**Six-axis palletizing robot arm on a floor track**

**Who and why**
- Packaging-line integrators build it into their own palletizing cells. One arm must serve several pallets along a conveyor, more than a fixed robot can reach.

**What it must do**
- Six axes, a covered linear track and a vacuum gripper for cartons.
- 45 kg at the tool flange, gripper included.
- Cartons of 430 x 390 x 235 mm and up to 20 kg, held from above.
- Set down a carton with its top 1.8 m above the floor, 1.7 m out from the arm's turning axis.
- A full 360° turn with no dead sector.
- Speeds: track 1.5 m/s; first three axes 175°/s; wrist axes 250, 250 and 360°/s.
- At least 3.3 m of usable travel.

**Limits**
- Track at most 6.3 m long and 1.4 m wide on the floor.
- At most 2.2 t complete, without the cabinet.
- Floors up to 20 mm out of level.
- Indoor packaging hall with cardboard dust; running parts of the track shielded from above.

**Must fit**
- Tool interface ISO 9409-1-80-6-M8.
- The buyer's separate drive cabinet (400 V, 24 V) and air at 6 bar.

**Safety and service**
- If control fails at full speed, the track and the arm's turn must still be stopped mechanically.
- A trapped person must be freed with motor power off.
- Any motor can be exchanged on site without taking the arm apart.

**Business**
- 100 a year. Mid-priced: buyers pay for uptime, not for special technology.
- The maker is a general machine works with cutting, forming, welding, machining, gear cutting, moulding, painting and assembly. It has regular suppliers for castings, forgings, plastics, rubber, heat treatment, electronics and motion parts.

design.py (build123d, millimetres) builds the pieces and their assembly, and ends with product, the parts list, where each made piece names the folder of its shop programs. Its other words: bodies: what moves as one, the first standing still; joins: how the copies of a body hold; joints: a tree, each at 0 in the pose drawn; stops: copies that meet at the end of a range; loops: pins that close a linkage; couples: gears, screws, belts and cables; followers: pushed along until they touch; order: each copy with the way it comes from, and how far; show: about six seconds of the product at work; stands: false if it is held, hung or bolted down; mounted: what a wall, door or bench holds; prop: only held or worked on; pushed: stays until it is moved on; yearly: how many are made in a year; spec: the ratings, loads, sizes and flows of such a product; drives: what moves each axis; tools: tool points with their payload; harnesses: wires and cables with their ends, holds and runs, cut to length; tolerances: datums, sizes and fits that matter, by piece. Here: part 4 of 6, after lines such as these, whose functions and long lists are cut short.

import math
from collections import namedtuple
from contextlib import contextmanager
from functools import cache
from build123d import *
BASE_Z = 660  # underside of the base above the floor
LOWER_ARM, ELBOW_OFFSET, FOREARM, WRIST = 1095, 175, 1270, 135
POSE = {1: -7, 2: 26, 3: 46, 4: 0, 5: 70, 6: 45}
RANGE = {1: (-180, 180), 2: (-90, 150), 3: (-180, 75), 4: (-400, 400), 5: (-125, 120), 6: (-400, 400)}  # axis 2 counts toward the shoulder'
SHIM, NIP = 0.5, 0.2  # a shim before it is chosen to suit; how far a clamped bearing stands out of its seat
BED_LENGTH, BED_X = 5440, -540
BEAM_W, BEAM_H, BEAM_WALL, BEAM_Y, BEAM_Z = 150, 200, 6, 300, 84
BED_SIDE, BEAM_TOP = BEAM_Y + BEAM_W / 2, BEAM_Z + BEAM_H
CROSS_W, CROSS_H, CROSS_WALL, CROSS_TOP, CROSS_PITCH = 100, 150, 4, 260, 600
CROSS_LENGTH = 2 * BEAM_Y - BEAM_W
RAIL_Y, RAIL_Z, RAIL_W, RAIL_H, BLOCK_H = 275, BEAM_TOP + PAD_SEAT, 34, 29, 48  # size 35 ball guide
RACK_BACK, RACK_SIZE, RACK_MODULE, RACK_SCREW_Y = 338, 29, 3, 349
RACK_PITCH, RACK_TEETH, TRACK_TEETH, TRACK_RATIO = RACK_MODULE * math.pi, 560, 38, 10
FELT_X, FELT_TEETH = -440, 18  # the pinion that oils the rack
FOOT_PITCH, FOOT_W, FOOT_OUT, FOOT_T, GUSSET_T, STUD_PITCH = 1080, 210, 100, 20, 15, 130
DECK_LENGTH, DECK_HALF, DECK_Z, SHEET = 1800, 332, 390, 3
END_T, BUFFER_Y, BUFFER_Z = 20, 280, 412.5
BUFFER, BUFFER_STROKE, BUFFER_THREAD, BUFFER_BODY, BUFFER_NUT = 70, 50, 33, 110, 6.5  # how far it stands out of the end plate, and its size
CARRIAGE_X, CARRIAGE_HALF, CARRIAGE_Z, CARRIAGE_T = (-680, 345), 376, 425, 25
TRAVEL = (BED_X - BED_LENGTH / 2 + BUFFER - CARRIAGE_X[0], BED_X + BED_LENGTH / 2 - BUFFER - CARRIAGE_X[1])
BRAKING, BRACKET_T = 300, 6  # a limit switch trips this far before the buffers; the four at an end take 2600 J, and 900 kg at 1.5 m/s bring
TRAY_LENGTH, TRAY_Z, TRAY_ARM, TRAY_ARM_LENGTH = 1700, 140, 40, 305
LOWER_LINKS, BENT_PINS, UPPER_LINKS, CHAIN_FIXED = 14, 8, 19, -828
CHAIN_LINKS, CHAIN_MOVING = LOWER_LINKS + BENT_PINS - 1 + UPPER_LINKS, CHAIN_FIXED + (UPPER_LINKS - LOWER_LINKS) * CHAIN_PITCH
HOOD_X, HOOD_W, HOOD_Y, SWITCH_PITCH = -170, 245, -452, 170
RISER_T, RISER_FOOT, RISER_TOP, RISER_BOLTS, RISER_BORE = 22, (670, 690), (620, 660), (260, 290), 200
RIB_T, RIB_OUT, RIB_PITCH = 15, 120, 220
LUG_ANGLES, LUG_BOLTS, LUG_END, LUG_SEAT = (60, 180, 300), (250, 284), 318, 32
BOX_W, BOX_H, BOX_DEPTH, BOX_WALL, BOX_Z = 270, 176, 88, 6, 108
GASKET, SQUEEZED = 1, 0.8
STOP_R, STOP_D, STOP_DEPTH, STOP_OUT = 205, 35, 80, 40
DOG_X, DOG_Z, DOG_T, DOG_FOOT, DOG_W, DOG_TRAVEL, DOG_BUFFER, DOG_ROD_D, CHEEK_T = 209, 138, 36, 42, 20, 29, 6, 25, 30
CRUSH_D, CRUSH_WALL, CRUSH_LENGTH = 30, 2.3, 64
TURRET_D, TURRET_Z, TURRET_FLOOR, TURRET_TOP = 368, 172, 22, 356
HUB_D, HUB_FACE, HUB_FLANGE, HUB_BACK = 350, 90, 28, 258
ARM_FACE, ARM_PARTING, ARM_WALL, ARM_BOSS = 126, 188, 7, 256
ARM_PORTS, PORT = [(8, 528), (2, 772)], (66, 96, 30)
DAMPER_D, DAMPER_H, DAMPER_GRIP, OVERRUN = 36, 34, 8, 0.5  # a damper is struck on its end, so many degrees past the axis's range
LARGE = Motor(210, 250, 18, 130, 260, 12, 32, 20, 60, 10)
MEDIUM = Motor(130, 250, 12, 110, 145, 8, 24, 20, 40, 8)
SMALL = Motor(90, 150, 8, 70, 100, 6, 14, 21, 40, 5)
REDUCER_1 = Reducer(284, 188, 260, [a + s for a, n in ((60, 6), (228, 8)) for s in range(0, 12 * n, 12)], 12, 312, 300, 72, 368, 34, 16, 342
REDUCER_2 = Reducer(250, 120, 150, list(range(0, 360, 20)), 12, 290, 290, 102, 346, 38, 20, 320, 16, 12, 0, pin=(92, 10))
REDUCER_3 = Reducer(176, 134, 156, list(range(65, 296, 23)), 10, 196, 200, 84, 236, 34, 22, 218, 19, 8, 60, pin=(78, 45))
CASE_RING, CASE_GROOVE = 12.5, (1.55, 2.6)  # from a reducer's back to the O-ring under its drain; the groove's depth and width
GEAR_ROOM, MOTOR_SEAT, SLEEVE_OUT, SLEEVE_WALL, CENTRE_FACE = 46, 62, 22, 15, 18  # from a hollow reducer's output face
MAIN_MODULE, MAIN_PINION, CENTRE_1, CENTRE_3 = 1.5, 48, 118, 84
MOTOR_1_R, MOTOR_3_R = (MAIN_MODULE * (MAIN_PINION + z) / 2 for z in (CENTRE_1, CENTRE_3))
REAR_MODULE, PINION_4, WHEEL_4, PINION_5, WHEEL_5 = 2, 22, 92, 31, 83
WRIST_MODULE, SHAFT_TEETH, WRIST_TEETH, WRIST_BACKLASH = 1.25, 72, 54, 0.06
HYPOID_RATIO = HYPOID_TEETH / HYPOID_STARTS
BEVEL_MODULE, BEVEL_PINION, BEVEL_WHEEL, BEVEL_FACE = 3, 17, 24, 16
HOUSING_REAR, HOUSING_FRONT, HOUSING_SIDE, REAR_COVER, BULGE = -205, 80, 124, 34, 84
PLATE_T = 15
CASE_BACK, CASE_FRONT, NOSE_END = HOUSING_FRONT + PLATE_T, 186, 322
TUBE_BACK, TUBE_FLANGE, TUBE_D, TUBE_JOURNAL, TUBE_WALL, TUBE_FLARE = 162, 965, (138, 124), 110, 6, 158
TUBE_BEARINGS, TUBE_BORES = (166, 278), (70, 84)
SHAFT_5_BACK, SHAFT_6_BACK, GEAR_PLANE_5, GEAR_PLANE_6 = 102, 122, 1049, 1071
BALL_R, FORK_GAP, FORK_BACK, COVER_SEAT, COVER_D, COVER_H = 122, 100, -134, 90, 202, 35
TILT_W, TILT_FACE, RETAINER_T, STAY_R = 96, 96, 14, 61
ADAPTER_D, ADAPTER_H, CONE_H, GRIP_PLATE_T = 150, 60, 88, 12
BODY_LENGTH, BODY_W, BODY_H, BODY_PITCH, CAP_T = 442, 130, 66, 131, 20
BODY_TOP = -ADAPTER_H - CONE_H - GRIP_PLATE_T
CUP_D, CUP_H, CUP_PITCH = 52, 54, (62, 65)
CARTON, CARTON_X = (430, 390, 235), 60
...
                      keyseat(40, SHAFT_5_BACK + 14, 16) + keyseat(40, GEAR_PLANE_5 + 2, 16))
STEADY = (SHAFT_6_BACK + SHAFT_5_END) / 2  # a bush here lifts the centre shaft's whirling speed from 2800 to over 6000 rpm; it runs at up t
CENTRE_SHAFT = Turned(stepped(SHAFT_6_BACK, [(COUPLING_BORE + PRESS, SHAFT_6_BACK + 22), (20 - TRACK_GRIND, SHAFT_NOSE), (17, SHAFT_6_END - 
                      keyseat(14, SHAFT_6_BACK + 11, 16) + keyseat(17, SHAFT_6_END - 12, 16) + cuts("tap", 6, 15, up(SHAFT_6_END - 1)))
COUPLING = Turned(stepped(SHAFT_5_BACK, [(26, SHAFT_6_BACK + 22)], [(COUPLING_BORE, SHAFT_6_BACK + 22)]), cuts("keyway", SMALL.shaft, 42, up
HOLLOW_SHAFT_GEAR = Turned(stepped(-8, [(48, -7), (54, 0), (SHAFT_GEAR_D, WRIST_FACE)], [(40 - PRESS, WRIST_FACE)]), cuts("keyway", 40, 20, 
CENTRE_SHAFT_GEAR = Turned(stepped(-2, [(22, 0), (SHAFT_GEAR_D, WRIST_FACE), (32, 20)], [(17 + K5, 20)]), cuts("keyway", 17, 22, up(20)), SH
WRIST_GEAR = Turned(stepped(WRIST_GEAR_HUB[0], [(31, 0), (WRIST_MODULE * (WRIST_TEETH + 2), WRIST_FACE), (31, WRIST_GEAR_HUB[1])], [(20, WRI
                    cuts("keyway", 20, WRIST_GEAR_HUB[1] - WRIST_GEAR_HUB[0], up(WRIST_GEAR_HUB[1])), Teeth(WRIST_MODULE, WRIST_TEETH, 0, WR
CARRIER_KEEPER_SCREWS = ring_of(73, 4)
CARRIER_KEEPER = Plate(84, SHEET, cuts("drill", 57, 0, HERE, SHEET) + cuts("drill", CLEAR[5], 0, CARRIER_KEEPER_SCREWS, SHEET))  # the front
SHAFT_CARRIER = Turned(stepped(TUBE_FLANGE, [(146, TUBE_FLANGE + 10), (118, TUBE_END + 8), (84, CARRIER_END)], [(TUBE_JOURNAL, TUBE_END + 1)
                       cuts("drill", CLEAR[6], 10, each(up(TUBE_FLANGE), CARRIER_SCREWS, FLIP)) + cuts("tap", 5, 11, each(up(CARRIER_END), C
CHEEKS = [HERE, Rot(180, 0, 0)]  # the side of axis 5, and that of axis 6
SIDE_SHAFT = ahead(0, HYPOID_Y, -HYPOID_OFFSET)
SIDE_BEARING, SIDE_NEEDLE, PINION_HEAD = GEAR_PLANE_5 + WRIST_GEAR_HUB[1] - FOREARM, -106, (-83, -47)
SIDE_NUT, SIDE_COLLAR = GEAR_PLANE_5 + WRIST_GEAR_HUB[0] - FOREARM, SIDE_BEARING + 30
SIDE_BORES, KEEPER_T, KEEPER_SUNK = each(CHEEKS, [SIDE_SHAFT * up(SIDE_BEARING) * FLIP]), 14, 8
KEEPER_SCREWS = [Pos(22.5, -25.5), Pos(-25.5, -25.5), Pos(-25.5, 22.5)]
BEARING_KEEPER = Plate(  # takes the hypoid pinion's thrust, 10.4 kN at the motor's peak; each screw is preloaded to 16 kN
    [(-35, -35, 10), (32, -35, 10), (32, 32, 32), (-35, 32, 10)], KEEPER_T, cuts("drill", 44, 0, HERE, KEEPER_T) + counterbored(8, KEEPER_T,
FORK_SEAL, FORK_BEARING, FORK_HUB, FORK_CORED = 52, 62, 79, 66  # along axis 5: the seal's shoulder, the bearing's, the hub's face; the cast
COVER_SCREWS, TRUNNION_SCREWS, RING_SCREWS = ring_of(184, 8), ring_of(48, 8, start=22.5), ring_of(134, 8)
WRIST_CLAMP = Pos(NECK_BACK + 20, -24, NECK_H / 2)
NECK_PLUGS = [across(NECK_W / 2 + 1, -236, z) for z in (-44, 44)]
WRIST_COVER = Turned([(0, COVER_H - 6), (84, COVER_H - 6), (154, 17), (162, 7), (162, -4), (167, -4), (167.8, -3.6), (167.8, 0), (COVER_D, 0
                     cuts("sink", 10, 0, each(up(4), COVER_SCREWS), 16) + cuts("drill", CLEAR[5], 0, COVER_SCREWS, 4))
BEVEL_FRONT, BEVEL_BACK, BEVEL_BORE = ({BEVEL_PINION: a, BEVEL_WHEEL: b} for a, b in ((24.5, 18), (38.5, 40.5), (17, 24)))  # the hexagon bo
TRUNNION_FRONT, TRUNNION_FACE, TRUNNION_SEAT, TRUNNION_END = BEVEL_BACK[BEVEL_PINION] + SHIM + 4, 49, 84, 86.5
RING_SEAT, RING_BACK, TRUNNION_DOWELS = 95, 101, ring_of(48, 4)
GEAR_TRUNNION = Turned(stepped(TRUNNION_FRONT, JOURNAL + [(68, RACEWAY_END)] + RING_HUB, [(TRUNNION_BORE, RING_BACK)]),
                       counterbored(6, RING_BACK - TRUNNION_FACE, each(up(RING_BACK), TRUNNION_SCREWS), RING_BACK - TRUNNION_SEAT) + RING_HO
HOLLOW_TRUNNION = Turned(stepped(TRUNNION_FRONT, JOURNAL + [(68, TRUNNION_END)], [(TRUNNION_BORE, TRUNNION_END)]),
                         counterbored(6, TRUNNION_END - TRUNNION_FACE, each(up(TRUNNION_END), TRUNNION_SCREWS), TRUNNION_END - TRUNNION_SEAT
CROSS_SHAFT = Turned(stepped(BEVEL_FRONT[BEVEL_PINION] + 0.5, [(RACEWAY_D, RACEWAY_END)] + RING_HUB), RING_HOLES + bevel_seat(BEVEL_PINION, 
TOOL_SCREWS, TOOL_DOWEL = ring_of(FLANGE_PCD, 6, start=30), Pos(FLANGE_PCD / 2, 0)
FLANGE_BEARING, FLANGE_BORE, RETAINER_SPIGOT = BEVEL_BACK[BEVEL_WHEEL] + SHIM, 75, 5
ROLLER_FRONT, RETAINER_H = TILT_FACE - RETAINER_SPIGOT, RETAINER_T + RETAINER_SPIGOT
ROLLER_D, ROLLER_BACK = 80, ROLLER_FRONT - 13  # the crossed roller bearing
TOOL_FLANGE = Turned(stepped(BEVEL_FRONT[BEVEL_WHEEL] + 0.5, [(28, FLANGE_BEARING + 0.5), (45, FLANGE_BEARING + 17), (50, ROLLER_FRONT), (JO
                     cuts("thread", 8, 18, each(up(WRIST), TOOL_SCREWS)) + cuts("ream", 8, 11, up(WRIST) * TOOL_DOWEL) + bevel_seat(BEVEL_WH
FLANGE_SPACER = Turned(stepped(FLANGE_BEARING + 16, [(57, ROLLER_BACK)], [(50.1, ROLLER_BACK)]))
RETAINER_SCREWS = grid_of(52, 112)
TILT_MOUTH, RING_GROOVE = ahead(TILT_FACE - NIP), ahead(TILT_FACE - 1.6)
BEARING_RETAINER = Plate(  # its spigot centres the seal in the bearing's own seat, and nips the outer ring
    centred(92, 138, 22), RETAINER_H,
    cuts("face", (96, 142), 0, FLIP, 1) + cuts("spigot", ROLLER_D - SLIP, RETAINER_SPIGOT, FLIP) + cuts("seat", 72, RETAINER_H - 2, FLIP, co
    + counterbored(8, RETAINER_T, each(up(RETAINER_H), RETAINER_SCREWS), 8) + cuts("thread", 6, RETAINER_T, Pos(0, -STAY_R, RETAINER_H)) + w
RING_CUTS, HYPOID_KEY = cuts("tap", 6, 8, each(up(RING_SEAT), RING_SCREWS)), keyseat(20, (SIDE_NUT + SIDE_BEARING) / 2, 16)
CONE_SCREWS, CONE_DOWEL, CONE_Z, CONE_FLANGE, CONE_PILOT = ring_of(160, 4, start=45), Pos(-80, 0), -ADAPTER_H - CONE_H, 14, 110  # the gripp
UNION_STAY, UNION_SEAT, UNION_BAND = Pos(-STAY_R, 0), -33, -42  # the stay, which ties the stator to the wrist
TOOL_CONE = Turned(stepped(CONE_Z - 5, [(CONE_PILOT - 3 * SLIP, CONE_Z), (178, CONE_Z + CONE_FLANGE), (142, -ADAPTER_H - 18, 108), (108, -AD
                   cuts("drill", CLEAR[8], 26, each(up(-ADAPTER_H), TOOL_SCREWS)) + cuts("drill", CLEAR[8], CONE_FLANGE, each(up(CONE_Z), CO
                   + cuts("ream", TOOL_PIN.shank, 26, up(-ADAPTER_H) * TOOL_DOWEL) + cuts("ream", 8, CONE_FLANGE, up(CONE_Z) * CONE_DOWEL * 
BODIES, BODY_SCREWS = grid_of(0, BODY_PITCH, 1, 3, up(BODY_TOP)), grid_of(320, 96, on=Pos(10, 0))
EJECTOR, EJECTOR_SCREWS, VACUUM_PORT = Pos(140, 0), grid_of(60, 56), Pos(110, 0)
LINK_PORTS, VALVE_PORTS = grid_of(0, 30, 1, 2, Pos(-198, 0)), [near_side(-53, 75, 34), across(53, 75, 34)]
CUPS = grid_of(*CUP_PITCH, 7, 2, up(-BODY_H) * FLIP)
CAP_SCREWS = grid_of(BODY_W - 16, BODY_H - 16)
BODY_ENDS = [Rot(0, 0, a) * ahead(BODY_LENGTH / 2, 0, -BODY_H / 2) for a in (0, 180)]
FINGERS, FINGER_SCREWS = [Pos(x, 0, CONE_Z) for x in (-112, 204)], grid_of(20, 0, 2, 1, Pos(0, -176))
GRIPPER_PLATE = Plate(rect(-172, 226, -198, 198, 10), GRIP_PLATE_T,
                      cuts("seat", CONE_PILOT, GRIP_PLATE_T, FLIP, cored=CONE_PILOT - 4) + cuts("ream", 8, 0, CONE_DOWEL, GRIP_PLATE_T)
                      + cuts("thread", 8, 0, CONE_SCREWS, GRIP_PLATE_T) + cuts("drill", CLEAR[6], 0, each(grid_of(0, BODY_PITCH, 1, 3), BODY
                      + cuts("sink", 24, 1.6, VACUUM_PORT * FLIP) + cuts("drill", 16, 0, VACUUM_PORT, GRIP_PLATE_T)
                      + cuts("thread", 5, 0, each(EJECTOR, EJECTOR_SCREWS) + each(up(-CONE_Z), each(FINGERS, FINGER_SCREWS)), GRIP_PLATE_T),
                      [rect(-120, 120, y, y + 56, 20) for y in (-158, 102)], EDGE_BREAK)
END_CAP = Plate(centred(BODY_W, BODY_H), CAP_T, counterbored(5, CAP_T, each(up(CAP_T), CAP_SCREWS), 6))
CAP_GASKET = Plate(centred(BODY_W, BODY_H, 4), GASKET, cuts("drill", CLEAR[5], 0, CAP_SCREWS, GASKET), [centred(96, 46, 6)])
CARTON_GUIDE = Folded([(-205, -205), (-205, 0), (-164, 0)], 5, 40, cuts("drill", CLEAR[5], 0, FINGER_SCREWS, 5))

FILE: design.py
def make_guard_floor():
    return plate_part(GUARD_FLOOR)


def make_carriage_plate():
    return plate_part(CARRIAGE_PLATE)


def make_riser_foot_plate():
    return plate_part(RISER_FOOT_PLATE)


def make_riser_top_plate():
    return plate_part(RISER_TOP_PLATE)


def make_riser_rib():
    return plate_part(RISER_RIB)


def make_hub_cover():
    return plate_part(HUB_COVER)


def make_deck_support():
    return folded_part(DECK_SUPPORT)


def make_deck_bearer():
    return plate_part(DECK_BEARER)


def make_deck():
    return folded_part(DECK)


def make_rack_roof():
    return folded_part(RACK_ROOF)


def make_skirt():
    return folded_part(SKIRT)


def make_drive_guard():
    return folded_part(DRIVE_GUARD)


def make_switch_hood():
    return folded_part(SWITCH_HOOD)


def make_chain_bracket():
    return folded_part(CHAIN_BRACKET)


def make_lubricator_bracket():
    return folded_part(PUMP_BRACKET)


def make_wire_bracket():
    return folded_part(WIRE_BRACKET)


def make_foot_shelf():
    return plate_part(FOOT_SHELF)


def make_floor_plate():
    return plate_part(FLOOR_PLATE)


def make_chain_tray():
    return folded_part(TRAY)


def make_carton_guide():
    return folded_part(CARTON_GUIDE)


def make_track_pinion():
    return turned_part(TRACK_PINION)


def make_centre_gear_1():
    return turned_part(CENTRE_GEAR_1)


def make_centre_gear_3():
    return turned_part(CENTRE_GEAR_3)


def make_motor_pinion():
    return turned_part(MOTOR_PINION)


def make_axis_4_pinion():
    return turned_part(AXIS_4_PINION)


def make_axis_5_pinion():
    return turned_part(AXIS_5_PINION)


def make_axis_4_wheel():
    return turned_part(AXIS_4_WHEEL)


def make_axis_5_wheel():
    return turned_part(AXIS_5_WHEEL)


def make_hollow_shaft_gear():
    return turned_part(HOLLOW_SHAFT_GEAR)


def make_centre_shaft_gear():
    return turned_part(CENTRE_SHAFT_GEAR)


def make_wrist_gear():
    return turned_part(WRIST_GEAR)


def make_felt_axle():
    return turned_part(FELT_AXLE)


def make_guide_sleeve():
    return turned_part(GUIDE_SLEEVE)


def make_stop_pin():
    return turned_part(STOP_PIN)


def make_cable_tube_1():
    return turned_part(CABLE_TUBE_1)


def make_tube_liner():
    return turned_part(TUBE_LINER)


def make_cable_guide():
    return turned_part(CABLE_GUIDE)


def make_cable_tube_3():
    return turned_part(CABLE_TUBE_3)


def make_seal_sleeve():
    return turned_part(SEAL_SLEEVE)


def make_eccentric_ring():
    return turned_part(ECCENTRIC_RING)


def make_hollow_shaft():
    return turned_part(HOLLOW_SHAFT)


def make_centre_shaft():
    return turned_part(CENTRE_SHAFT)


def make_coupling():
    return turned_part(COUPLING)


def make_shaft_carrier():
    return turned_part(SHAFT_CARRIER)


def make_wrist_cover():
    return turned_part(WRIST_COVER)


def make_gear_trunnion():
    return turned_part(GEAR_TRUNNION)


def make_hollow_trunnion():
    return turned_part(HOLLOW_TRUNNION)


def make_cross_shaft():
    return turned_part(CROSS_SHAFT)


def make_tool_flange():
    return turned_part(TOOL_FLANGE)


def make_flange_spacer():
    return turned_part(FLANGE_SPACER)


def make_tool_cone():
    return turned_part(TOOL_CONE)


def make_button_guard():
    return plate_part(BUTTON_GUARD)


def make_bearing_keeper():
    return plate_part(BEARING_KEEPER)


def make_carrier_keeper():
    return plate_part(CARRIER_KEEPER)


def make_sync_plate():
    return plate_part(SYNC_PLATE)


def make_motor_plate():
    return plate_part(MOTOR_PLATE)


def make_bearing_retainer():
    return plate_part(BEARING_RETAINER)


def make_gripper_plate():
    return plate_part(GRIPPER_PLATE)


def make_end_cap():
    return plate_part(END_CAP)


def make_box_gasket():
    return plate_part(BOX_GASKET)


def make_rear_gasket():
    return plate_part(REAR_GASKET)


def make_side_gasket():
    return plate_part(SIDE_GASKET)


def make_cap_gasket():
    return plate_part(CAP_GASKET)


def make_measurement_board():
    return plate_part(MEASURING_BOARD)


def make_brake_board():
    return plate_part(BRAKE_BOARD)


# ================================================================ where each copy goes, in the order of assembly
PLACES, MEMBERS, JOINS, ORDER = {}, {}, [], [[]]


def place(name, body, at):
    PLACES.setdefault(name, []).append(at)
    MEMBERS.setdefault(body, []).append(f"{name}-{len(PLACES[name])}")
    return MEMBERS[body][-1]


def step(names, direction, travel):
    ORDER[-1].append({"put": names, "from": list(direction), "travel": travel})


def put(name, body, places, come=Z, travel=60):
    """Copies that each come from their own direction `come`: one step for each direction."""
    places = places if isinstance(places, list) else [places]
    names, ways = [place(name, body, p) for p in places], [tuple(round(v, 5) for v in way(p, come)) for p in places]
    for direction in dict.fromkeys(ways):
        step([n for n, w in zip(names, ways) if w == direction], direction, travel)
    return names


def unit(parts, direction, travel):
    """The pieces of one bought unit: (name, body, place)."""
    names = [place(*part) for part in parts]
    step(names, direction, travel)
    return names


@contextmanager
def bench(name, direction, travel):
    """What is put inside is built aside, and then comes in as one."""
    ORDER.append([])
    yield
    steps = ORDER.pop()
    ORDER[-1].append({"group": name, "steps": steps})
    step(["@" + name], direction, travel)


def join(names, others, how):
    # Pressed dowels are m6 in H7 holes, and are drawn at their nominal size
    JOINS.extend([a, b, how] for a in names for b in others)


def screws(d, length, body, places, grip=0, kind="Screw"):
    return put(f"{kind} M{d}x{length}", body, each(HERE, places, up(grip)), Z, length + 2)


def screws_singly(d, length, body, places, grip=0, travel=0):
    """Screws that stand round a column or under a plate, and so come in one by one."""
    for at in places:
        put(f"Screw M{d}x{length}", body, at * up(grip), Z, travel or length + 2)


def bearing(name, outer, inner, at, come=Z, travel=40):
    return unit([(f"Bearing {name} outer", outer, at), (f"Bearing {name} inner", inner, at)], way(at, come), travel)


def motor_unit(size, m, body, rotor, at, turned, case=None):
    unit([(case or f"{size} motor case", body, at), *[(f"{size} motor {part}", body, at) for part in motor_parts(m)], (f"{size} motor rotor", rotor, turned)], way(at, -Z), m.reach + 20)


def end_screw(d, length, body, at):
    """A large washer and a screw in a shaft's end."""
    put(f"Large washer M{d}", body, at, Z, 10)
    screws(d, length, body, [at], LARGE_WASHER[d][2], "Button screw" if d == 8 else "Screw")


def dampers(body, places):
    put("Damper", body, places, Z, 20)
    screws(8, 20, body, places, DAMPER_GRIP)


def keyed(name, body, shaft, seat):
    put(name, body, shaft * seat.place * up(-seat.depth), Z, 8)


def meshing(place, teeth, mate, mate_teeth):
    """The place turned about its z until its gear meshes with the mate's; each gear has a tooth on its x."""
    seen = place.inverse() * mate
    toward, tooth = (math.degrees(math.atan2(v[1], v[0])) for v in (point(seen), way(seen, X)))
    return place * Rot(0, 0, toward + (180 + (toward + 180 - tooth) * mate_teeth) / teeth)


def on_rack(place, teeth):
    return place * Rot(0, 0, 90 + (place.position.X - BED_X) / RACK_PITCH * 360 / teeth)


LARGE_WASHER = {5: (5.3, 20, 3), 6: (6.4, 24, 3), 8: (8.4, 32, 4), 12: (13, 52, 6), 16: (17, 40, 6)}
UP, DOWN = way(HERE), way(FLIP)
LUG_T, SUNK = 2, up((SQUEEZED - GASKET) / 2)  # an earth lug with its toothed washer; a gasket's place, drawn free
CHAIN_PLACES, CHAIN_BODIES = chain_places(), ["bed", *(f"chain link {n}" for n in range(1, CHAIN_LINKS + 1)), "carriage"]


def assemble_bed():
    feet = each(SIDES, grid_of(FOOT_PITCH, 0, 5, 1))
    put("Floor plate", "bed", feet)
    with bench("bed", UP, 400):
        beams = put("Beam", "bed", each(SIDES, [ahead(-BED_LENGTH / 2, BEAM_Y, BEAM_Z + BEAM_H / 2)]), Y, 300)
        crosses = put("Cross member", "bed", each(HERE, STATIONS, across(-CROSS_LENGTH / 2, 0, CROSS_TOP - CROSS_H / 2)), -Y, 250)
        join(crosses, beams, "weld")  # MAG fillet welds throughout
        for support, cross in zip(put("Deck support", "bed", each(HERE, STATIONS, Rot(0, 0, -90))), crosses):
            join([support], [cross], "weld")
        for side, beam in zip(SIDES, beams):
            for pad in PADS:
                join(put("Rail pad", "bed", side * pad), [beam], "weld")
            stands = grid_of(FOOT_PITCH, 0, 5, 1, side * up(BEAM_Z))
            shelves = put("Foot shelf", "bed", stands, Y)
            gussets = put("Foot gusset", "bed", each(stands, [ahead(x, BED_SIDE) for x in (-FOOT_W / 2 - GUSSET_T, FOOT_W / 2)]), X, 120)
            join(shelves + gussets, [beam], "weld")
            for k, shelf in enumerate(shelves):
                join(gussets[2 * k:2 * k + 2], [shelf], "weld")
        join(put("End plate", "bed", each(SIDES, [ahead(BED_LENGTH / 2)])), beams, "weld")
        for at in each(TRAYS, TRAY_ARMS, across(BED_SIDE, 0, TRAY_Z - TRAY_ARM / 2)):
            join(put("Tray pad", "bed", at), beams[:1] + put("Tray arm", "bed", at * up(TRAY_PAD.t)), "weld")
        join(put("Limit flag", "bed", [near_side(-BED_SIDE, HOOD_X + end + side * (SWITCH_PITCH + 60 - BRAKING) / 2, 256) for end, side in zip(TRAVEL, (-1, 1))]), beams[1:], "weld")
    put("Stud M16x150", "bed", each(feet, FOOT_STUDS, up(152 - FOOT_T)), Z, 160)
    put("Large washer M16", "bed", each(feet, FOOT_STUDS, up(BEAM_Z)), Z, 80)
    put("Nut M16", "bed", each(feet, FOOT_STUDS, up(BEAM_Z + LARGE_WASHER[16][2])), Z, 80)
    put("Nut M20", "bed", each(feet, [FOOT_JACK], up(BEAM_Z)))
    screws(20, 130, "bed", each(feet, [FOOT_JACK]), 130)
    screws(6, 12, "bed", [PLACES["End plate"][0] * BED_EARTH], LUG_T)
    put("Rack", "bed", BED)
    screws(8, 35, "bed", each(BED, each(PADS, RACK_SCREWS)), RACK_SIZE - 8)
    put("Rack roof", "bed", each(BED, PADS))  # before the rails, whose blocks reach over its foot
    screws(6, 12, "bed", each(each(BED, PADS), ROOF_SCREWS), SHEET, "Button screw")
    for side, blocks in zip(SIDES, (BLOCKS[:2], BLOCKS[2:])):
        unit([("Rail", "bed", side), *[("Guide block", "carriage", b) for b in blocks]], UP, 200)
        screws(8, 30, "bed", each(side, each(PADS, RAIL_SCREWS)), RAIL_H - 12)
    put("Small O-ring", "carriage", each(BLOCKS, OIL_RINGS[:1], up(-0.8)), -Z)
    put("Saddle", "carriage", BLOCKS)
    put("Port stopper", "carriage", each(BLOCKS, [OIL_GALLERY]))
    put("Small O-ring", "carriage", each(BLOCKS, OIL_RINGS[1:], up(-0.8)))
    screws(10, 25, "carriage", each(BLOCKS, BLOCK_SCREWS), SADDLE_FOOT - 11)
    put("Deck bearer", "bed", each(HERE, STATIONS, up(BEARER_Z)))
    screws(6, 12, "bed", each(STATIONS, BEARER_SCREWS, up(BEARER_Z) * FLIP), BRACKET_T)
    decks = grid_of(DECK_LENGTH, 0, 3, 1, BED)
    put("Deck", "bed", decks)
    screws(6, 10, "bed", each(decks, DECK_HOLES), 0, "Button screw")
    buffers = each(each(SIDES, [ahead(BED_LENGTH / 2 - END_T)]), BUFFERS, FLIP)
    put("Buffer", "bed", each(HERE, buffers, up(BUFFER_NUT + 1.5)), -Z, 100)
    put("Buffer nut", "bed", each(buffers, [HERE, up(-END_T) * FLIP]), Z, 90)
    put("Chain tray", "bed", TRAYS)
    tray_screws = each(each(TRAYS, TRAY_ARMS), [TRAY_SCREW])
    screws(6, 16, "bed", tray_screws, SHEET, "Button screw")
    ORDER[-1].append({"put": [place("Nut M6", "bed", p * up(-4) * FLIP) for p in tray_screws], "path": [[0, 0, -11], [0, 40, 0]]})

def assemble_carriage():
    body = "carriage"
    put("Carriage plate", body, up(PLATE_Z))
    screws(12, 45, body, each(BLOCKS, SADDLE_SCREWS), CARRIAGE_Z)
    put("Oil elbow", body, [Pos(p.position) * up(CARRIAGE_Z) * Rot(0, 0, a) for p, a in zip(each(BLOCKS, [OIL_WAY]), (-90, 180, 90, 180))])
    with bench("riser", UP, 300):
        foot, column = put("Riser foot plate", body, up(CARRIAGE_Z)), put("Riser column", body, up(CARRIAGE_Z + RISER_T))
        ribs = put("Riser rib", body, [Rot(0, 0, a) * near_side(y + RIB_T / 2, 0, CARRIAGE_Z + RISER_T) for a in range(0, 360, 90) for y in (-RIB_PITCH / 2, RIB_PITCH / 2)], Y, 220)
        join(ribs, column, "weld")
        join(ribs + column, foot + put("Riser top plate", body, up(BASE_Z - RISER_T)), "weld")
    for at in RISER_SCREWS:
        ORDER[-1].append({"put": [place("Screw M20x45", body, at * up(CARRIAGE_Z + RISER_T))], "path": [[0, 0, 100], [150 * round(v) for v in at.position.normalized()]]})
    shaft, seat = on_rack(AT_DRIVE, TRACK_TEETH), AT_DRIVE * gearbox_input(TRACK_GEARBOX)
    step([place("Track pinion", "track pinion", shaft)], way(HERE, Y), 200)  # from the side, under the rack's roof; the gearbox's shaft then comes down into it
    with bench("track drive", UP, 200):
        unit([("Track gearbox case", body, AT_DRIVE), ("Track gearbox output", "track pinion", shaft), ("Track gearbox input", "track rotor", seat)], UP, 200)
        motor_unit("Medium", MEDIUM, body, "track rotor", seat, seat, "Track motor case")
        screws(8, 25, body, motor_screws(MEDIUM, seat * FLIP), MEDIUM.flange)
        screws_singly(5, 16, "track rotor", [seat * hub_screw(MEDIUM)], travel=90)
        join(["Track gearbox input-1"], ["Medium motor rotor-1"], "clamp")
    screws_singly(10, 30, body, motor_screws(TRACK_GEARBOX, AT_DRIVE * FLIP), TRACK_GEARBOX.flange)
    end_screw(12, 30, "track pinion", shaft * up(TRACK_GEARBOX.reach + 1))
    ORDER[-1].append({"put": [place("Felt axle", body, AT_FELT)], "path": [[0, 0, -35], [0, 400, 0]]})
    join(["Felt axle-1"], ["Carriage plate-1"], "press")
    put("Felt pinion", "felt pinion", on_rack(AT_FELT, FELT_TEETH), Z, 32)
    end_screw(6, 12, body, AT_FELT * up(FELT_END))
    put("Oil elbow", body, AT_FELT * FELT_INLET * Rot(0, 0, -90))
    put("Skirt", body, AT_SKIRT, -Z)
    with bench("drive guard", way(AT_GUARD), 160):
        join(put("Drive guard", body, AT_GUARD), put("Guard floor", body, up(CARRIAGE_Z - GUARD_H - SHEET), -Z), "weld")
    screws(6, 12, body, SKIRT_SCREWS + GUARD_SCREWS, SHEET, "Button screw")
    with bench("switch hood", way(HERE, -Y), 150):
        put("Switch hood", body, AT_HOOD)
        put("Limit switch", body, each(AT_HOOD, SWITCHES), -Z)
        screws(6, 12, body, each(each(AT_HOOD, SWITCHES), SWITCH_SCREWS), SHEET, "Button screw")
    screws(6, 12, body, each(AT_HOOD, HOOD_SCREWS), SHEET, "Button screw")
    put("Lubricator bracket", body, AT_PUMP_BRACKET)
    put("Chain bracket", body, AT_CHAIN_BRACKET)
    screws(8, 16, body, each(AT_PUMP_BRACKET, PUMP_BRACKET_SCREWS) + each(AT_CHAIN_BRACKET, CHAIN_BRACKET_SCREWS), BRACKET_T)
    unit([(f"Lubricator {part}", body, AT_PUMP) for part in ("head", "tank", "keypad", "gauge", "cap")], way(HERE, -Y), 100)
    screws(8, 16, body, each(AT_PUMP, PUMP_SCREWS), BRACKET_T)
    put("Oil distributor", body, AT_DISTRIBUTOR)
    screws(6, 30, body, each(AT_DISTRIBUTOR, DISTRIBUTOR_SCREWS), 20)
    put("Lead clamp", body, each(up(CARRIAGE_Z), CARRIAGE_CLAMPS[:2]))
    put("Bundle clamp", body, up(CARRIAGE_Z) * CARRIAGE_CLAMPS[2])
    with bench("energy chain", UP, 200):
        put("Chain fixed end", "bed", CHAIN_PLACES[0], Y)
        for at, link in zip(CHAIN_PLACES[1:], CHAIN_BODIES[1:]):
            put("Chain moving end" if link == body else "Chain link", link, at, X, 70)
            put("Chain pin", link, [at, at * FLIP], Z, 15)
    screws(6, 16, "bed", each(Pos(CHAIN_FIXED, 0, TRAY_Z + SHEET), CHAIN_SCREWS), 4, "Button screw")
    put("Nut M6", "bed", each(Pos(CHAIN_FIXED, 0, TRAY_Z), CHAIN_SCREWS, FLIP))
    screws(6, 10, body, each(Pos(CHAIN_MOVING, 0, CARRIAGE_Z + CHAIN_SHELF), CHAIN_SCREWS), 4, "Button screw")


AT_BOX = AT_BASE * BASE_BACK * up(SQUEEZED)


def assemble_base():
    body = "carriage"
    put("Guide sleeve", body, each(AT_BASE, BASE_SLEEVES))
    with bench("base", UP, 300):
        base = put("Base", body, AT_BASE)
        ORDER[-1].append({"put": [place("Harness clamp", body, AT_BASE * BASE_CLAMP)], "path": [[0, 0, 40], [130 * v for v in way(AT_BASE, X)]]})
        put("Stop dog", "stop dog", AT_BASE * Pos(DOG_X, 0, DOG_Z))
        put("Crush tube", body, [AT_BASE * near_side(y, DOG_X, DOG_Z) for y in (CRUSH_LENGTH - CHEEK_Y, CHEEK_Y)], Y)
        buffers = put("Dog buffer", body, [AT_BASE * near_side(y, DOG_X, DOG_Z) for y in (DOG_BUFFER + CRUSH_LENGTH - CHEEK_Y, CHEEK_Y - CRUSH_LENGTH)], Y)
        join(put("Dog rod", body, AT_BASE * DOG_ROD, Z, DOG_ROD_LENGTH + 5), buffers, "press")
        put("Set screw M6x12", body, each(AT_BASE, ROD_LOCKS, up(12)), Z, 20)
        put("Oil plug", body, AT_BASE * BASE_PLUG)
    put("Washer M16", body, each(AT_BASE, BASE_BOLTS, up(LUG_SEAT)))
    screws(16, 55, body, each(AT_BASE, BASE_BOLTS), LUG_SEAT + 3)


def assemble_box():
    body = "carriage"
    put("Box gasket", body, AT_BASE * BASE_BACK * SUNK)
    with bench("connection box", way(AT_BOX), 100):
        box = put("Connection box", body, AT_BOX)
        screws_singly(5, 8, body, [AT_BOX * BOX_EARTH], LUG_T, 100)
        posts = each(AT_BOX, each(MEASURING_AT, MEASURING_HOLES) + each(BRAKE_AT, BRAKE_HOLES))
        put("Standoff", body, each(HERE, posts, up(-STANDOFF)), Z, 100)
        put("Measurement board", body, AT_BOX * MEASURING_AT, Z, 100)
        with bench("brake release", way(AT_BOX, -Z), 100):
            board = put("Brake board", body, AT_BOX * BRAKE_AT)
            join(put("Brake button", body, each(AT_BOX * BRAKE_AT, BUTTONS, FLIP)), board, "solder")
        screws(3, 6, body, posts, BOARD_T)
        join(put("Button boot", body, each(AT_BOX * BRAKE_AT, BUTTONS, FLIP)), box, "press")
        put("Button guard", body, AT_BOX * GUARD_AT)
        screws(4, 20, body, each(AT_BOX * GUARD_AT, GUARD_HOLES), GUARD_T)
        put("Battery", body, AT_BOX * BATTERY, Z, 100)
        sockets = {"Power socket": POWER_SOCKET, "Signal socket": SIGNAL_SOCKET, "Tool socket": TOOL_SOCKET, "Air fitting": AIR_INLET}
        step([place(name, body, AT_BOX * at) for name, at in sockets.items()], way(AT_BOX), 60)
        screws(3, 8, body, each(AT_BOX * BATTERY, BATTERY_SCREWS) + each(AT_BOX * SIGNAL_SOCKET, SIGNAL_SCREWS), 3)
        screws(4, 10, body, each(AT_BOX * POWER_SOCKET, POWER_SCREWS), 4)
    screws(6, 50, body, each(AT_BOX, BOX_SCREWS), BOX_DEPTH - 50)


def pinion_motor(n, body, at, gear, teeth, travel):
    turned = meshing(at, MAIN_PINION, gear, teeth)
    with bench(f"motor {n}", way(at, -Z), travel):
        motor_unit("Medium", MEDIUM, body, f"rotor {n}", at, turned)
        put("Motor pinion", f"rotor {n}", turned)
        end_screw(8, 20, f"rotor {n}", turned * up(MEDIUM.reach + 1))
    screws(8, 25, body, motor_screws(MEDIUM, at * FLIP), MEDIUM.flange)


def output_pin(n, r, body, at):
    """Pressed in on the bench, with the anvil under the output, so that the main bearings take none of the force."""
    join(put("Diamond pin 10", body, pin_seat(r, at)), [f"Reducer {n} output-1"], "press")


AT_MOTOR = {1: AT_FRAME * AXIS_1 * Pos(MOTOR_1_R, 0, MOTOR_SEAT) * FLIP, 2: AT_FRAME * MOTOR_2,
            3: AT_HOUSING * AXIS_3 * Pos(MOTOR_3_R, 0, MOTOR_SEAT) * Rot(0, 0, 90) * FLIP,
            **{n: AT_CASE * at * gearbox_input(g) for n, (g, at) in GEARHEADS.items()}}


def assemble_shoulder():
    body, axis_1, axis_2 = "frame", AT_FRAME * AXIS_1, AT_FRAME * AXIS_2
    with bench("reducer 1", UP, 150):
        unit([("Reducer 1 case", "carriage", AT_BASE * AXIS_1), ("Reducer 1 output", body, axis_1), ("Reducer 1 sleeve", "centre gear 1", axis_1),
              ("Reducer 1 seal", body, axis_1 * up(1 - REDUCER_1.depth))], UP, 150)
        output_pin(1, REDUCER_1, body, axis_1)
        put("Reducer 1 O-ring", "carriage", AT_BASE * AXIS_1 * up(CASE_RING - REDUCER_1.depth), -Z, 20)
    screws(12, 40, "carriage", case_screws(REDUCER_1, AT_BASE * AXIS_1))
    put("Centre gear 1", "centre gear 1", axis_1)
    screws(5, 20, "centre gear 1", sleeve_screws(REDUCER_1, axis_1), CENTRE_FACE - 6)
    with bench("frame", UP, 200):
        frame = put("Frame", body, AT_FRAME)
        tube = put("Cable tube 1", body, axis_1, -Z, 80)
        guide = [place("Cable guide", body, axis_1)]
        ORDER[-1].append({"put": guide, "path": [[0, 0, 30], [100 * v for v in way(AT_FRAME, X)], [0, 0, 500]]})
        join(tube, frame + guide + put("Tube liner", body, axis_1, -Z, 150), "press")
        put("Stop pin", body, AT_FRAME * STOP_SEAT)
        screws(10, 130, body, [AT_FRAME * STOP_SEAT], STOP_OUT - 11)
        put("Oil plug", body, each(AT_FRAME, FRAME_PLUGS + TURRET_PLUGS + [NECK_DRAIN]))
        join(put("Neck cap", body, AT_FRAME * NECK_CAP), frame, "press")
        screws(5, 8, body, [AT_FRAME * RIM_SCREW])
        put("Harness clamp", body, AT_FRAME * FRAME_CLAMPS[0])
        put("Conduit clamp", body, AT_FRAME * FRAME_CLAMPS[1])
    screws(12, 40, body, ring_of(REDUCER_1.ring, REDUCER_1.ring_angles, axis_1), TURRET_FLOOR)
    dampers(body, each(AT_FRAME, FRAME_DAMPERS))
    pinion_motor(1, body, AT_MOTOR[1], axis_1, CENTRE_1, 100)
    with bench("reducer 2", way(axis_2), 120):
        unit([("Reducer 2 case", body, axis_2), ("Reducer 2 output", "lower arm", AT_ARM * across(HUB_FACE))], way(axis_2), 120)
        output_pin(2, REDUCER_2, "lower arm", AT_ARM * across(HUB_FACE))
    screws(12, 40, body, case_screws(REDUCER_2, axis_2))
    with bench("motor 2", way(axis_2, -Z), 120):
        motor_unit("Large", LARGE, body, "rotor 2", AT_MOTOR[2], AT_MOTOR[2])
        put("Reducer 2 input gear", "rotor 2", AT_MOTOR[2])
        screws(10, 45, "rotor 2", [AT_MOTOR[2]], 86)
        put("Motor lid", body, AT_MOTOR[2] * up(-LARGE.length) * FLIP)
        screws(5, 35, body, each(AT_MOTOR[2] * up(-LARGE.length) * FLIP, LID_SCREWS), 25)
    screws(12, 35, body, motor_screws(LARGE, AT_MOTOR[2] * FLIP), LARGE.flange)


def assemble_lower_arm():
    body = "lower arm"
    arm = put("Lower arm", body, AT_ARM, Y)
    put("Washer M12", body, each(AT_ARM, HUB_SCREWS), Z, 150)
    screws(12, 50, body, each(AT_ARM, HUB_SCREWS), 2.5)
    put("Hub cover", body, AT_ARM * HUB_COVER_SEAT)
    screws(5, 12, body, each(AT_ARM * HUB_COVER_SEAT, HUB_COVER_SCREWS), SHEET, "Button screw")
    join(put("Port plug", body, [AT_ARM * near_side(ARM_FACE, x, z) for x, z in ARM_PORTS]), arm, "press")
    put("Conduit clamp", body, each(AT_ARM, ARM_CLAMP_SEATS))
    put("Damper pad", body, AT_ARM * ARM_PAD)
    screws(8, 25, body, [AT_ARM * ARM_PAD], 10)


def assemble_elbow():
    body, axis_3, fixed = "arm housing", AT_HOUSING * AXIS_3, AT_ARM * HEAD * up(REDUCER_3.seat)
    with bench("reducer 3", way(axis_3), 120):
        unit([("Reducer 3 case", "lower arm", fixed), ("Reducer 3 output", body, axis_3), ("Reducer 3 sleeve", "centre gear 3", axis_3),
              ("Reducer 3 seal", body, axis_3 * up(1 - REDUCER_3.depth))], way(axis_3), 120)
        output_pin(3, REDUCER_3, body, axis_3)
    put("Washer M8", "lower arm", case_screws(REDUCER_3, fixed))
    screws(8, 40, "lower arm", case_screws(REDUCER_3, fixed), 1.6)
    put("Centre gear 3", "centre gear 3", axis_3)
    screws(5, 20, "centre gear 3", sleeve_screws(REDUCER_3, axis_3), CENTRE_FACE - 6)
    with bench("arm housing", way(axis_3), 160):
        housing = put("Arm housing", body, AT_HOUSING)
        put("Oil plug", body, each(AT_HOUSING, ELBOW_PLUGS))
        tube = put("Cable tube 3", body, axis_3, -Z, 80)
        join(tube, housing, "press")
        join(tube, put("Conduit bush", body, axis_3 * up(MOTOR_SEAT), Z, 220) + put("Conduit bush", body, axis_3 * up(-REDUCER_3.depth - 12) * FLIP), "press")
        put("Air elbow", body, AT_HOUSING * AIR_OUTLET)
        put("Tool socket", body, AT_HOUSING * TOOL_OUTLET)
    put("Washer M10", body, ring_of(REDUCER_3.ring, REDUCER_3.ring_angles, axis_3 * up(MOTOR_SEAT)), Z, 10)
    screws(10, 80, body, ring_of(REDUCER_3.ring, REDUCER_3.ring_angles, axis_3), MOTOR_SEAT + 2)
    with bench("wire bracket", way(axis_3), 200):
        put("Wire bracket", body, AT_HOUSING * AT_WIRE_BRACKET)
        put("Wire clamp", body, AT_HOUSING * AT_WIRE_BRACKET * WIRE_CLAMP)
    screws(6, 16, body, each(AT_HOUSING * AT_WIRE_BRACKET, WIRE_BRACKET_SCREWS), BRACKET_T)
    pinion_motor(3, body, AT_MOTOR[3], axis_3, CENTRE_3, 260)


def assemble_motor_plate():
    """The plate closes the gear case; each motor is clamped to its gearhead on the bench, and the two are screwed on from behind."""
    body, back = "arm housing", way(AT_CASE, -Z)
    with bench("motor plate", back, 110):
        plate = put("Motor plate", body, AT_CASE * up(HOUSING_FRONT))
        join(put("Dowel 8x35", body, each(AT_CASE * up(HOUSING_FRONT - 10), CASE_DOWELS)), plate, "press")
    screws(6, 20, body, each(AT_CASE * up(CASE_BACK), PLATE_SCREWS, FLIP), PLATE_T - 7)
    put("Eccentric ring", body, AT_CASE * WRIST_MOTORS[4] * OFF_CENTRE, -Z)
    for n, name, output, teeth, mate, length in ((4, "Gearhead", "pinion 4", PINION_4, WHEEL_4, 16), (5, "Short gearhead", "pinion 5", PINION_5, WHEEL_5, 12), (6, "Short gearhead", "centre shaft", 0, 0, 0)):
        (g, at), rotor = GEARHEADS[n], f"rotor {n}"
        turned = meshing(AT_CASE * at, teeth, AT_CASE, mate) if teeth else AT_CASE * at
        with bench(f"motor {n}", back, 110):
            hub = unit([(f"{name} input", rotor, AT_MOTOR[n]), (f"{name} case", body, AT_CASE * at), (f"{name} output", output, turned)], back, 100)[:1]
            if teeth:
                put(f"Axis {n} pinion", output, turned)
                end_screw(g.end_screw, length, output, turned * up(g.reach + 1))
            motor_unit("Small", SMALL, body, rotor, AT_MOTOR[n], AT_MOTOR[n])
            screws_singly(5, 16, rotor, [AT_MOTOR[n] * hub_screw(SMALL)], travel=70)
            join(hub, [f"Small motor rotor-{n - 3}"], "clamp")
        screws(6, 100 if g is GEARHEAD else 80, body, motor_screws(SMALL, AT_MOTOR[n] * FLIP), SMALL.flange)
    put("Set screw M6x30", body, AT_CASE * up(HOUSING_FRONT) * RING_LOCK * up(30), Z, 35)


def assemble_forearm():
    body, forward, back = "arm housing", way(AT_CASE), way(AT_CASE, -Z)
    with bench("forearm", forward, 280):
        case = put("Gear case", body, AT_CASE)
        put("Oil plug", body, each(AT_CASE, CASE_PLUGS))
        put("Cable clamp", body, AT_CASE * CASE_CLAMP)
        dampers(body, each(AT_CASE, CASE_DAMPERS))
        bearing("32922", body, "forearm", AT_CASE * up(TUBE_BEARINGS[1]), Z, 60)
        join(put("Seal 125x150x12", body, AT_CASE * up(NOSE_END - 2) * FLIP, -Z), case, "press")
        with bench("forearm tube", forward, 180):
            tube = put("Forearm tube", "forearm", AT_CASE)
            join(put("Seal sleeve", "forearm", AT_CASE, -Z, 180) + put("Dowel 8x20", "forearm", each(AT_CASE * up(TUBE_FLANGE - 10), NECK_DOWELS)), tube, "press")
        put("Sync plate", body, AT_CASE * SYNC_PAD)
        screws(4, 10, body, each(AT_CASE * SYNC_PAD, SYNC_SCREWS), SHEET)
        bearing("32922", body, "forearm", AT_CASE * up(TUBE_BEARINGS[0]), -Z, 110)
        put("Tube shim", "forearm", AT_CASE * up(TUBE_BEARINGS[0] - SHIM), -Z, 90)  # sets the preload
        wheel = put("Axis 4 wheel", "forearm", AT_CASE, -Z, 90)
        screws(8, 35, "forearm", each(AT_CASE * up(WHEEL_BACK + 9), WHEEL_SCREWS, FLIP))
        carrier = put("Shaft carrier", "forearm", AT_CASE)
        screws(6, 20, "forearm", each(AT_CASE * up(TUBE_FLANGE), CARRIER_SCREWS), 10)
        with bench("long shafts", forward, 1000):
            hollow = put("Hollow shaft", "hollow shaft", AT_CASE)
            join(put("Steady bush", "hollow shaft", AT_CASE * up(STEADY - 10), Z, 520), hollow, "glue")
            join(put("Seal 20x28x4", "hollow shaft", each(AT_CASE, INNER_SEALS)), hollow, "press")
            with bench("centre shaft", back, 1020):
                centre = put("Centre shaft", "centre shaft", AT_CASE)
                keyed("Key 5x16", "centre shaft", AT_CASE, CENTRE_SHAFT.cuts[0])
                join(put("Coupling", "centre shaft", AT_CASE, -Z), centre, "press")
        for seal, seat in zip(put("Seal 42x55x8", "forearm", each(AT_CASE, OUTER_SEALS), Z, 90), (wheel, carrier)):
            join([seal], seat, "press")
        bearing("6908", "forearm", "hollow shaft", AT_CASE * up(WHEEL_BACK), -Z, 60)
        bearing("6908", "forearm", "hollow shaft", AT_CASE * up(CARRIER_END - 12), Z, 90)
        for seat in HOLLOW_SHAFT.cuts:
            keyed("Key 6x16", "hollow shaft", AT_CASE, seat)
        put("Carrier keeper", "forearm", AT_CASE * up(CARRIER_END))
        screws(5, 12, "forearm", each(AT_CASE * up(CARRIER_END), CARRIER_KEEPER_SCREWS), SHEET, "Button screw")
        join(put("Axis 5 wheel", "hollow shaft", AT_CASE, -Z) + put("Hollow shaft gear", "hollow shaft", AT_CASE * up(GEAR_PLANE_5), Z, 80), hollow, "press")
        join(bearing("6903", "hollow shaft", "centre shaft", AT_CASE * up(SHAFT_NOSE))[:1], hollow, "glue")
        keyed("Key 5x16", "centre shaft", AT_CASE, CENTRE_SHAFT.cuts[1])
        put("Centre shaft gear", "centre shaft", AT_CASE * up(GEAR_PLANE_6))
        end_screw(6, 16, "centre shaft", AT_CASE * up(SHAFT_6_END))
        assemble_motor_plate()
    screws_singly(8, 65, body, each(AT_CASE, CASE_SCREWS), CASE_SEAT, 270)
    put("Access plug", body, AT_HOUSING * KEY_HOLE)


def hypoid_mesh(cheek, hub):
    """The places of a pinion, in mesh with the forearm's gear, and of the ring on its hub, in mesh with the pinion."""
    def turned(frame, place):
        return math.degrees(math.atan2(*way(frame.inverse() * place, X)[1::-1]))

    shaft, tooth = meshing(cheek * SIDE_SHAFT, WRIST_TEETH, AT_CASE, SHAFT_TEETH), 360 / WRIST_TEETH
    short = HYPOID_RATIO * turned(cheek * across(0), hub) - turned(cheek * SIDE_SHAFT, shaft)
    rest = math.remainder(short, tooth)
    return shaft * Rot(0, 0, short - rest), hub * Rot(0, 0, -rest / HYPOID_RATIO)

def assemble_wrist():
    body, forward, out = "forearm", way(AT_CASE), way(AT_FLANGE)
    cheeks, tilted = each(AT_WRIST, CHEEKS), each(AT_TILT, CHEEKS, across(0))
    cross = tilted[1] * Rot(0, 0, -POSE[6] * BEVEL_WHEEL / BEVEL_PINION)
    meshes = {5: hypoid_mesh(cheeks[0], tilted[0]), 6: hypoid_mesh(cheeks[1], cross)}
    with bench("wrist", forward, 200):
        housing = put("Wrist housing", body, AT_WRIST)
        for n, cheek, plane in ((5, cheeks[0], up(GEAR_PLANE_5 - FOREARM)), (6, cheeks[1], up(GEAR_PLANE_6 + WRIST_FACE - FOREARM) * FLIP)):
            side, shaft = f"side shaft {n}", meshes[n][0]
            join(put("Needle bearing HK2520", body, shaft * up(SIDE_NEEDLE), -Z, 230), housing, "press")
            with bench(side, way(shaft, -Z), 270):
                put("Hypoid pinion", side, shaft)
                for z in (15, 0):  # back to back
                    bearing("7304", body, side, shaft * up(SIDE_BEARING + z), -Z, 110)
                keyed("Key 6x16", side, shaft, HYPOID_KEY[0])
            put("Bearing keeper", body, cheek * SIDE_BORES[0], Z, 150)
            screws(8, 25, body, each(cheek * SIDE_BORES[0], KEEPER_SCREWS), KEEPER_T - KEEPER_SUNK)
            put("Wrist gear", side, shaft * plane, -Z if n == 5 else Z, 150)
            put("Washer M16", side, shaft * up(SIDE_NUT) * FLIP, Z, 90)
            put("Shaft nut", side, shaft * up(SIDE_NUT - 3) * FLIP, Z, 90)
            join(put("Seal 60x72x8", body, cheek * across(FORK_SEAL)), housing, "press")
            bearing("32912", body, "tilt housing", cheek * across(FORK_BEARING))
            put("Trunnion shim", "tilt housing", cheek * across(FORK_HUB))  # sets the preload
        with bench("tilt housing", forward, 260):
            put("Tilt housing", "tilt housing", AT_TILT)
            ORDER[-1].append({"put": [place("Bevel pinion", "cross shaft", cross)], "path": [[30 * v for v in way(tilted[0])], [130 * v for v in out]]})
            put("Bevel pinion shim", "tilt housing", tilted[1] * up(BEVEL_BACK[BEVEL_PINION]))  # with its fellow and the wheel's shim, it sets the backlash
            put("Thrust bearing AXK2035", "tilt housing", tilted[1] * up(BEVEL_BACK[BEVEL_PINION] + SHIM))
        with bench("cross shaft", way(tilted[1]), 90):
            trunnion = put("Hollow trunnion", "tilt housing", tilted[1])
            for size, z, come in ((20, TRUNNION_FRONT + 1, -Z), (16, TRUNNION_END - 17, Z)):
                join(put(f"Needle bearing HK20{size}", "tilt housing", tilted[1] * up(z), come), trunnion, "press")
        screws(6, 45, "tilt housing", each(tilted[1], TRUNNION_SCREWS), TRUNNION_SEAT)
        put("Bevel pinion shim", "tilt housing", tilted[1] * up(TRUNNION_END))
        put("Thrust bearing AXK2035", "tilt housing", tilted[1] * up(TRUNNION_END + SHIM))
        for n, name, carrier, at in ((6, "Cross shaft", "cross shaft", cross), (5, "Gear trunnion", "tilt housing", tilted[0])):
            with bench(f"ring gear {n}", way(at), 90):
                hub, ring = put(name, carrier, at), meshes[n][1]
                if n == 5:
                    join(put("Dowel 6x16", carrier, each(at * up(TRUNNION_FACE - 8), TRUNNION_DOWELS), -Z), hub, "press")
                put("Ring shim", carrier, at * up(RING_SEAT), -Z, 80)  # sets the backlash
                put("Hypoid ring", carrier, ring, -Z, 80)
                screws(6, 12, carrier, each(ring, RING_SCREWS), RING_BACK)
        join(["Bevel pinion-1"], ["Cross shaft-1"], "press")  # against a mandrel through the other trunnion's seat
        end_screw(6, 16, "cross shaft", cross * up(BEVEL_FRONT[BEVEL_PINION]) * FLIP)
        screws(6, 45, "tilt housing", each(tilted[0], TRUNNION_SCREWS), TRUNNION_SEAT)
        covers = each(cheeks, [across(COVER_SEAT)])
        put("Wrist cover", body, covers)
        screws(5, 12, body, each(covers, COVER_SCREWS), 4)
        put("Oil plug", body, each(cheeks, NECK_PLUGS))
        put("Cable clamp", body, AT_WRIST * WRIST_CLAMP)
        with bench("flange", out, 120):
            flange = put("Tool flange", "flange", AT_FLANGE)
            with bench("retainer", way(AT_FLANGE, -Z), 110):
                retainer = put("Bearing retainer", "tilt housing", AT_TILT * ahead(ROLLER_FRONT))
                join(put("Seal 60x72x8", "tilt housing", AT_FLANGE * up(TILT_FACE + RETAINER_T - 2) * FLIP), retainer, "press")
                put("Retainer O-ring", "tilt housing", AT_TILT * RING_GROOVE * up(0.8), -Z)
            bearing("RB5013", "tilt housing", "flange", AT_FLANGE * up(ROLLER_BACK), -Z, 90)
            put("Flange spacer", "flange", AT_FLANGE, -Z, 80)
            bearing("6009", "tilt housing", "flange", AT_FLANGE * up(FLANGE_BEARING), -Z, 50)
            put("Bevel wheel shim", "flange", AT_FLANGE * up(BEVEL_BACK[BEVEL_WHEEL]), -Z)
            join(put("Bevel wheel", "flange", AT_FLANGE, -Z), flange, "press")
            end_screw(8, 20, "flange", AT_FLANGE * up(BEVEL_FRONT[BEVEL_WHEEL]) * FLIP)
        screws(8, 20, "tilt housing", each(AT_TILT * ahead(TILT_FACE), RETAINER_SCREWS), RETAINER_T - 8)
    screws_singly(12, 45, body, each(AT_CASE * up(TUBE_FLANGE), NECK_SCREWS, FLIP), FLANGE_T)


AT_UNION, AT_EJECTOR = AT_TOOL * Rot(0, 0, POSE[6]), AT_TOOL * up(CONE_Z) * EJECTOR


def assemble_gripper():
    body, bodies = "flange", each(AT_TOOL, BODIES)
    with bench("rotary union", way(AT_TOOL, -Z), 60):
        unit([("Union rotor", body, AT_TOOL), ("Union stator", "tilt housing", AT_UNION)], way(AT_TOOL, -Z), 60)
        join(put("Diamond pin 8", body, AT_TOOL * TOOL_DOWEL), ["Union rotor-1"], "press")
    screws(6, 70, "tilt housing", [AT_UNION * UNION_STAY * up(UNION_SEAT) * FLIP])
    with bench("tool cone", way(AT_TOOL, -Z), 60):
        cone = put("Tool cone", body, AT_TOOL)
        join(put("Diamond pin 8", body, AT_TOOL * TOOL_DOWEL * up(-ADAPTER_H)) + put("Dowel 8x20", body, AT_TOOL * CONE_DOWEL * up(CONE_Z + 10) * FLIP), cone, "press")
    screws_singly(8, 100, body, each(AT_TOOL, TOOL_SCREWS, FLIP), ADAPTER_H + 26, 180)
    with bench("gripper", way(AT_TOOL, -Z), 80):
        put("Gripper plate", body, AT_TOOL * up(BODY_TOP), -Z)
        put("O-ring", body, AT_TOOL * up(BODY_TOP + 0.8) * VACUUM_PORT, -Z)
        for n, at in enumerate(bodies, 1):
            with bench(f"gripper body {n}", DOWN, 60):
                put("Gripper body", body, at)
                put("Cap gasket", body, each(at, BODY_ENDS, SUNK))
                put("End cap", body, each(at, BODY_ENDS, up(SQUEEZED)))
                screws(5, 25, body, each(each(at, BODY_ENDS), CAP_SCREWS), SQUEEZED + CAP_T - 6)
                for valve, cup in zip(put("Cup valve", body, each(at, CUPS)), put("Suction cup", body, each(at, CUPS))):
                    join([cup], [valve], "press")
                linked = {1: LINK_PORTS[:1], 2: LINK_PORTS, 3: LINK_PORTS[1:]}[n]
                put("Vacuum fitting", body, each(at, linked))
                put("Port stopper", body, each(at, [p for p in LINK_PORTS + [VACUUM_PORT] * (n != 2) if p not in linked]))
        screws(6, 20, body, each(bodies, BODY_SCREWS), GRIP_PLATE_T)
        unit([("Ejector", body, AT_EJECTOR), ("Ejector valve", body, AT_EJECTOR)], way(AT_TOOL), 60)
        screws_singly(5, 12, body, each(AT_EJECTOR, EJECTOR_SCREWS), 4)
        put("Carton guide", body, each(AT_TOOL, FINGERS), -Y)
        screws(5, 12, body, each(each(AT_TOOL, FINGERS), FINGER_SCREWS), CARTON_GUIDE.t)
    screws_singly(8, 25, body, each(AT_TOOL * up(CONE_Z), CONE_SCREWS), CONE_FLANGE)
    put("Carton", body, AT_TOOL * Pos(CARTON_X, 0, BODY_TOP - BODY_H - CUP_H), -Z, 100)


def assemble_covers():
    """They close over the arm's harness."""
    body = "arm housing"
    for name, face, holes, grip, length in (("Rear", AT_HOUSING * HOUSING_BACK, REAR_SCREWS, 14, 25), ("Side", AT_HOUSING * SIDE_FACE, SIDE_SCREWS, 9, 20)):
        put(f"{name} gasket", body, face * SUNK)
        put(f"{name} cover", body, face * up(SQUEEZED), Z, 100)
        screws(6, length, body, each(face, holes), SQUEEZED + grip)


for stage in (assemble_bed, assemble_carriage, assemble_base, assemble_shoulder, assemble_lower_arm, assemble_elbow, assemble_forearm, assemble_wrist, assemble_box, assemble_covers, assemble_gripper):
    stage()


# ================================================================ joints and drives
def hinge(name, on, moves, at, along=Z, **more):
    return {"name": name, "type": "hinge", "on": on, "moves": moves, "at": point(at), "axis": way(at, along), **more}


def axis(n, on, moves, at, along=Z):
    return hinge(f"axis {n}", on, moves, at, along, range=[end - POSE[n] for end in RANGE[n]])


def spindle(name, on, at):
    return hinge(name, on, name, at)


def couple(follows, drive, ratio, follower, driver, bought=False):
    return {"follows": follows, "drive": drive, "ratio": ratio, "between": [follower, driver], **({"unit": True} if bought else {})}


def drive(joint, case, rotor, torque, ratio, efficiency, speed):
    return {"joint": joint, "by": [case, rotor], "rated": round(torque * ratio * efficiency), "peak": round(2.5 * torque * ratio * efficiency), "speed": speed, "brake": True}
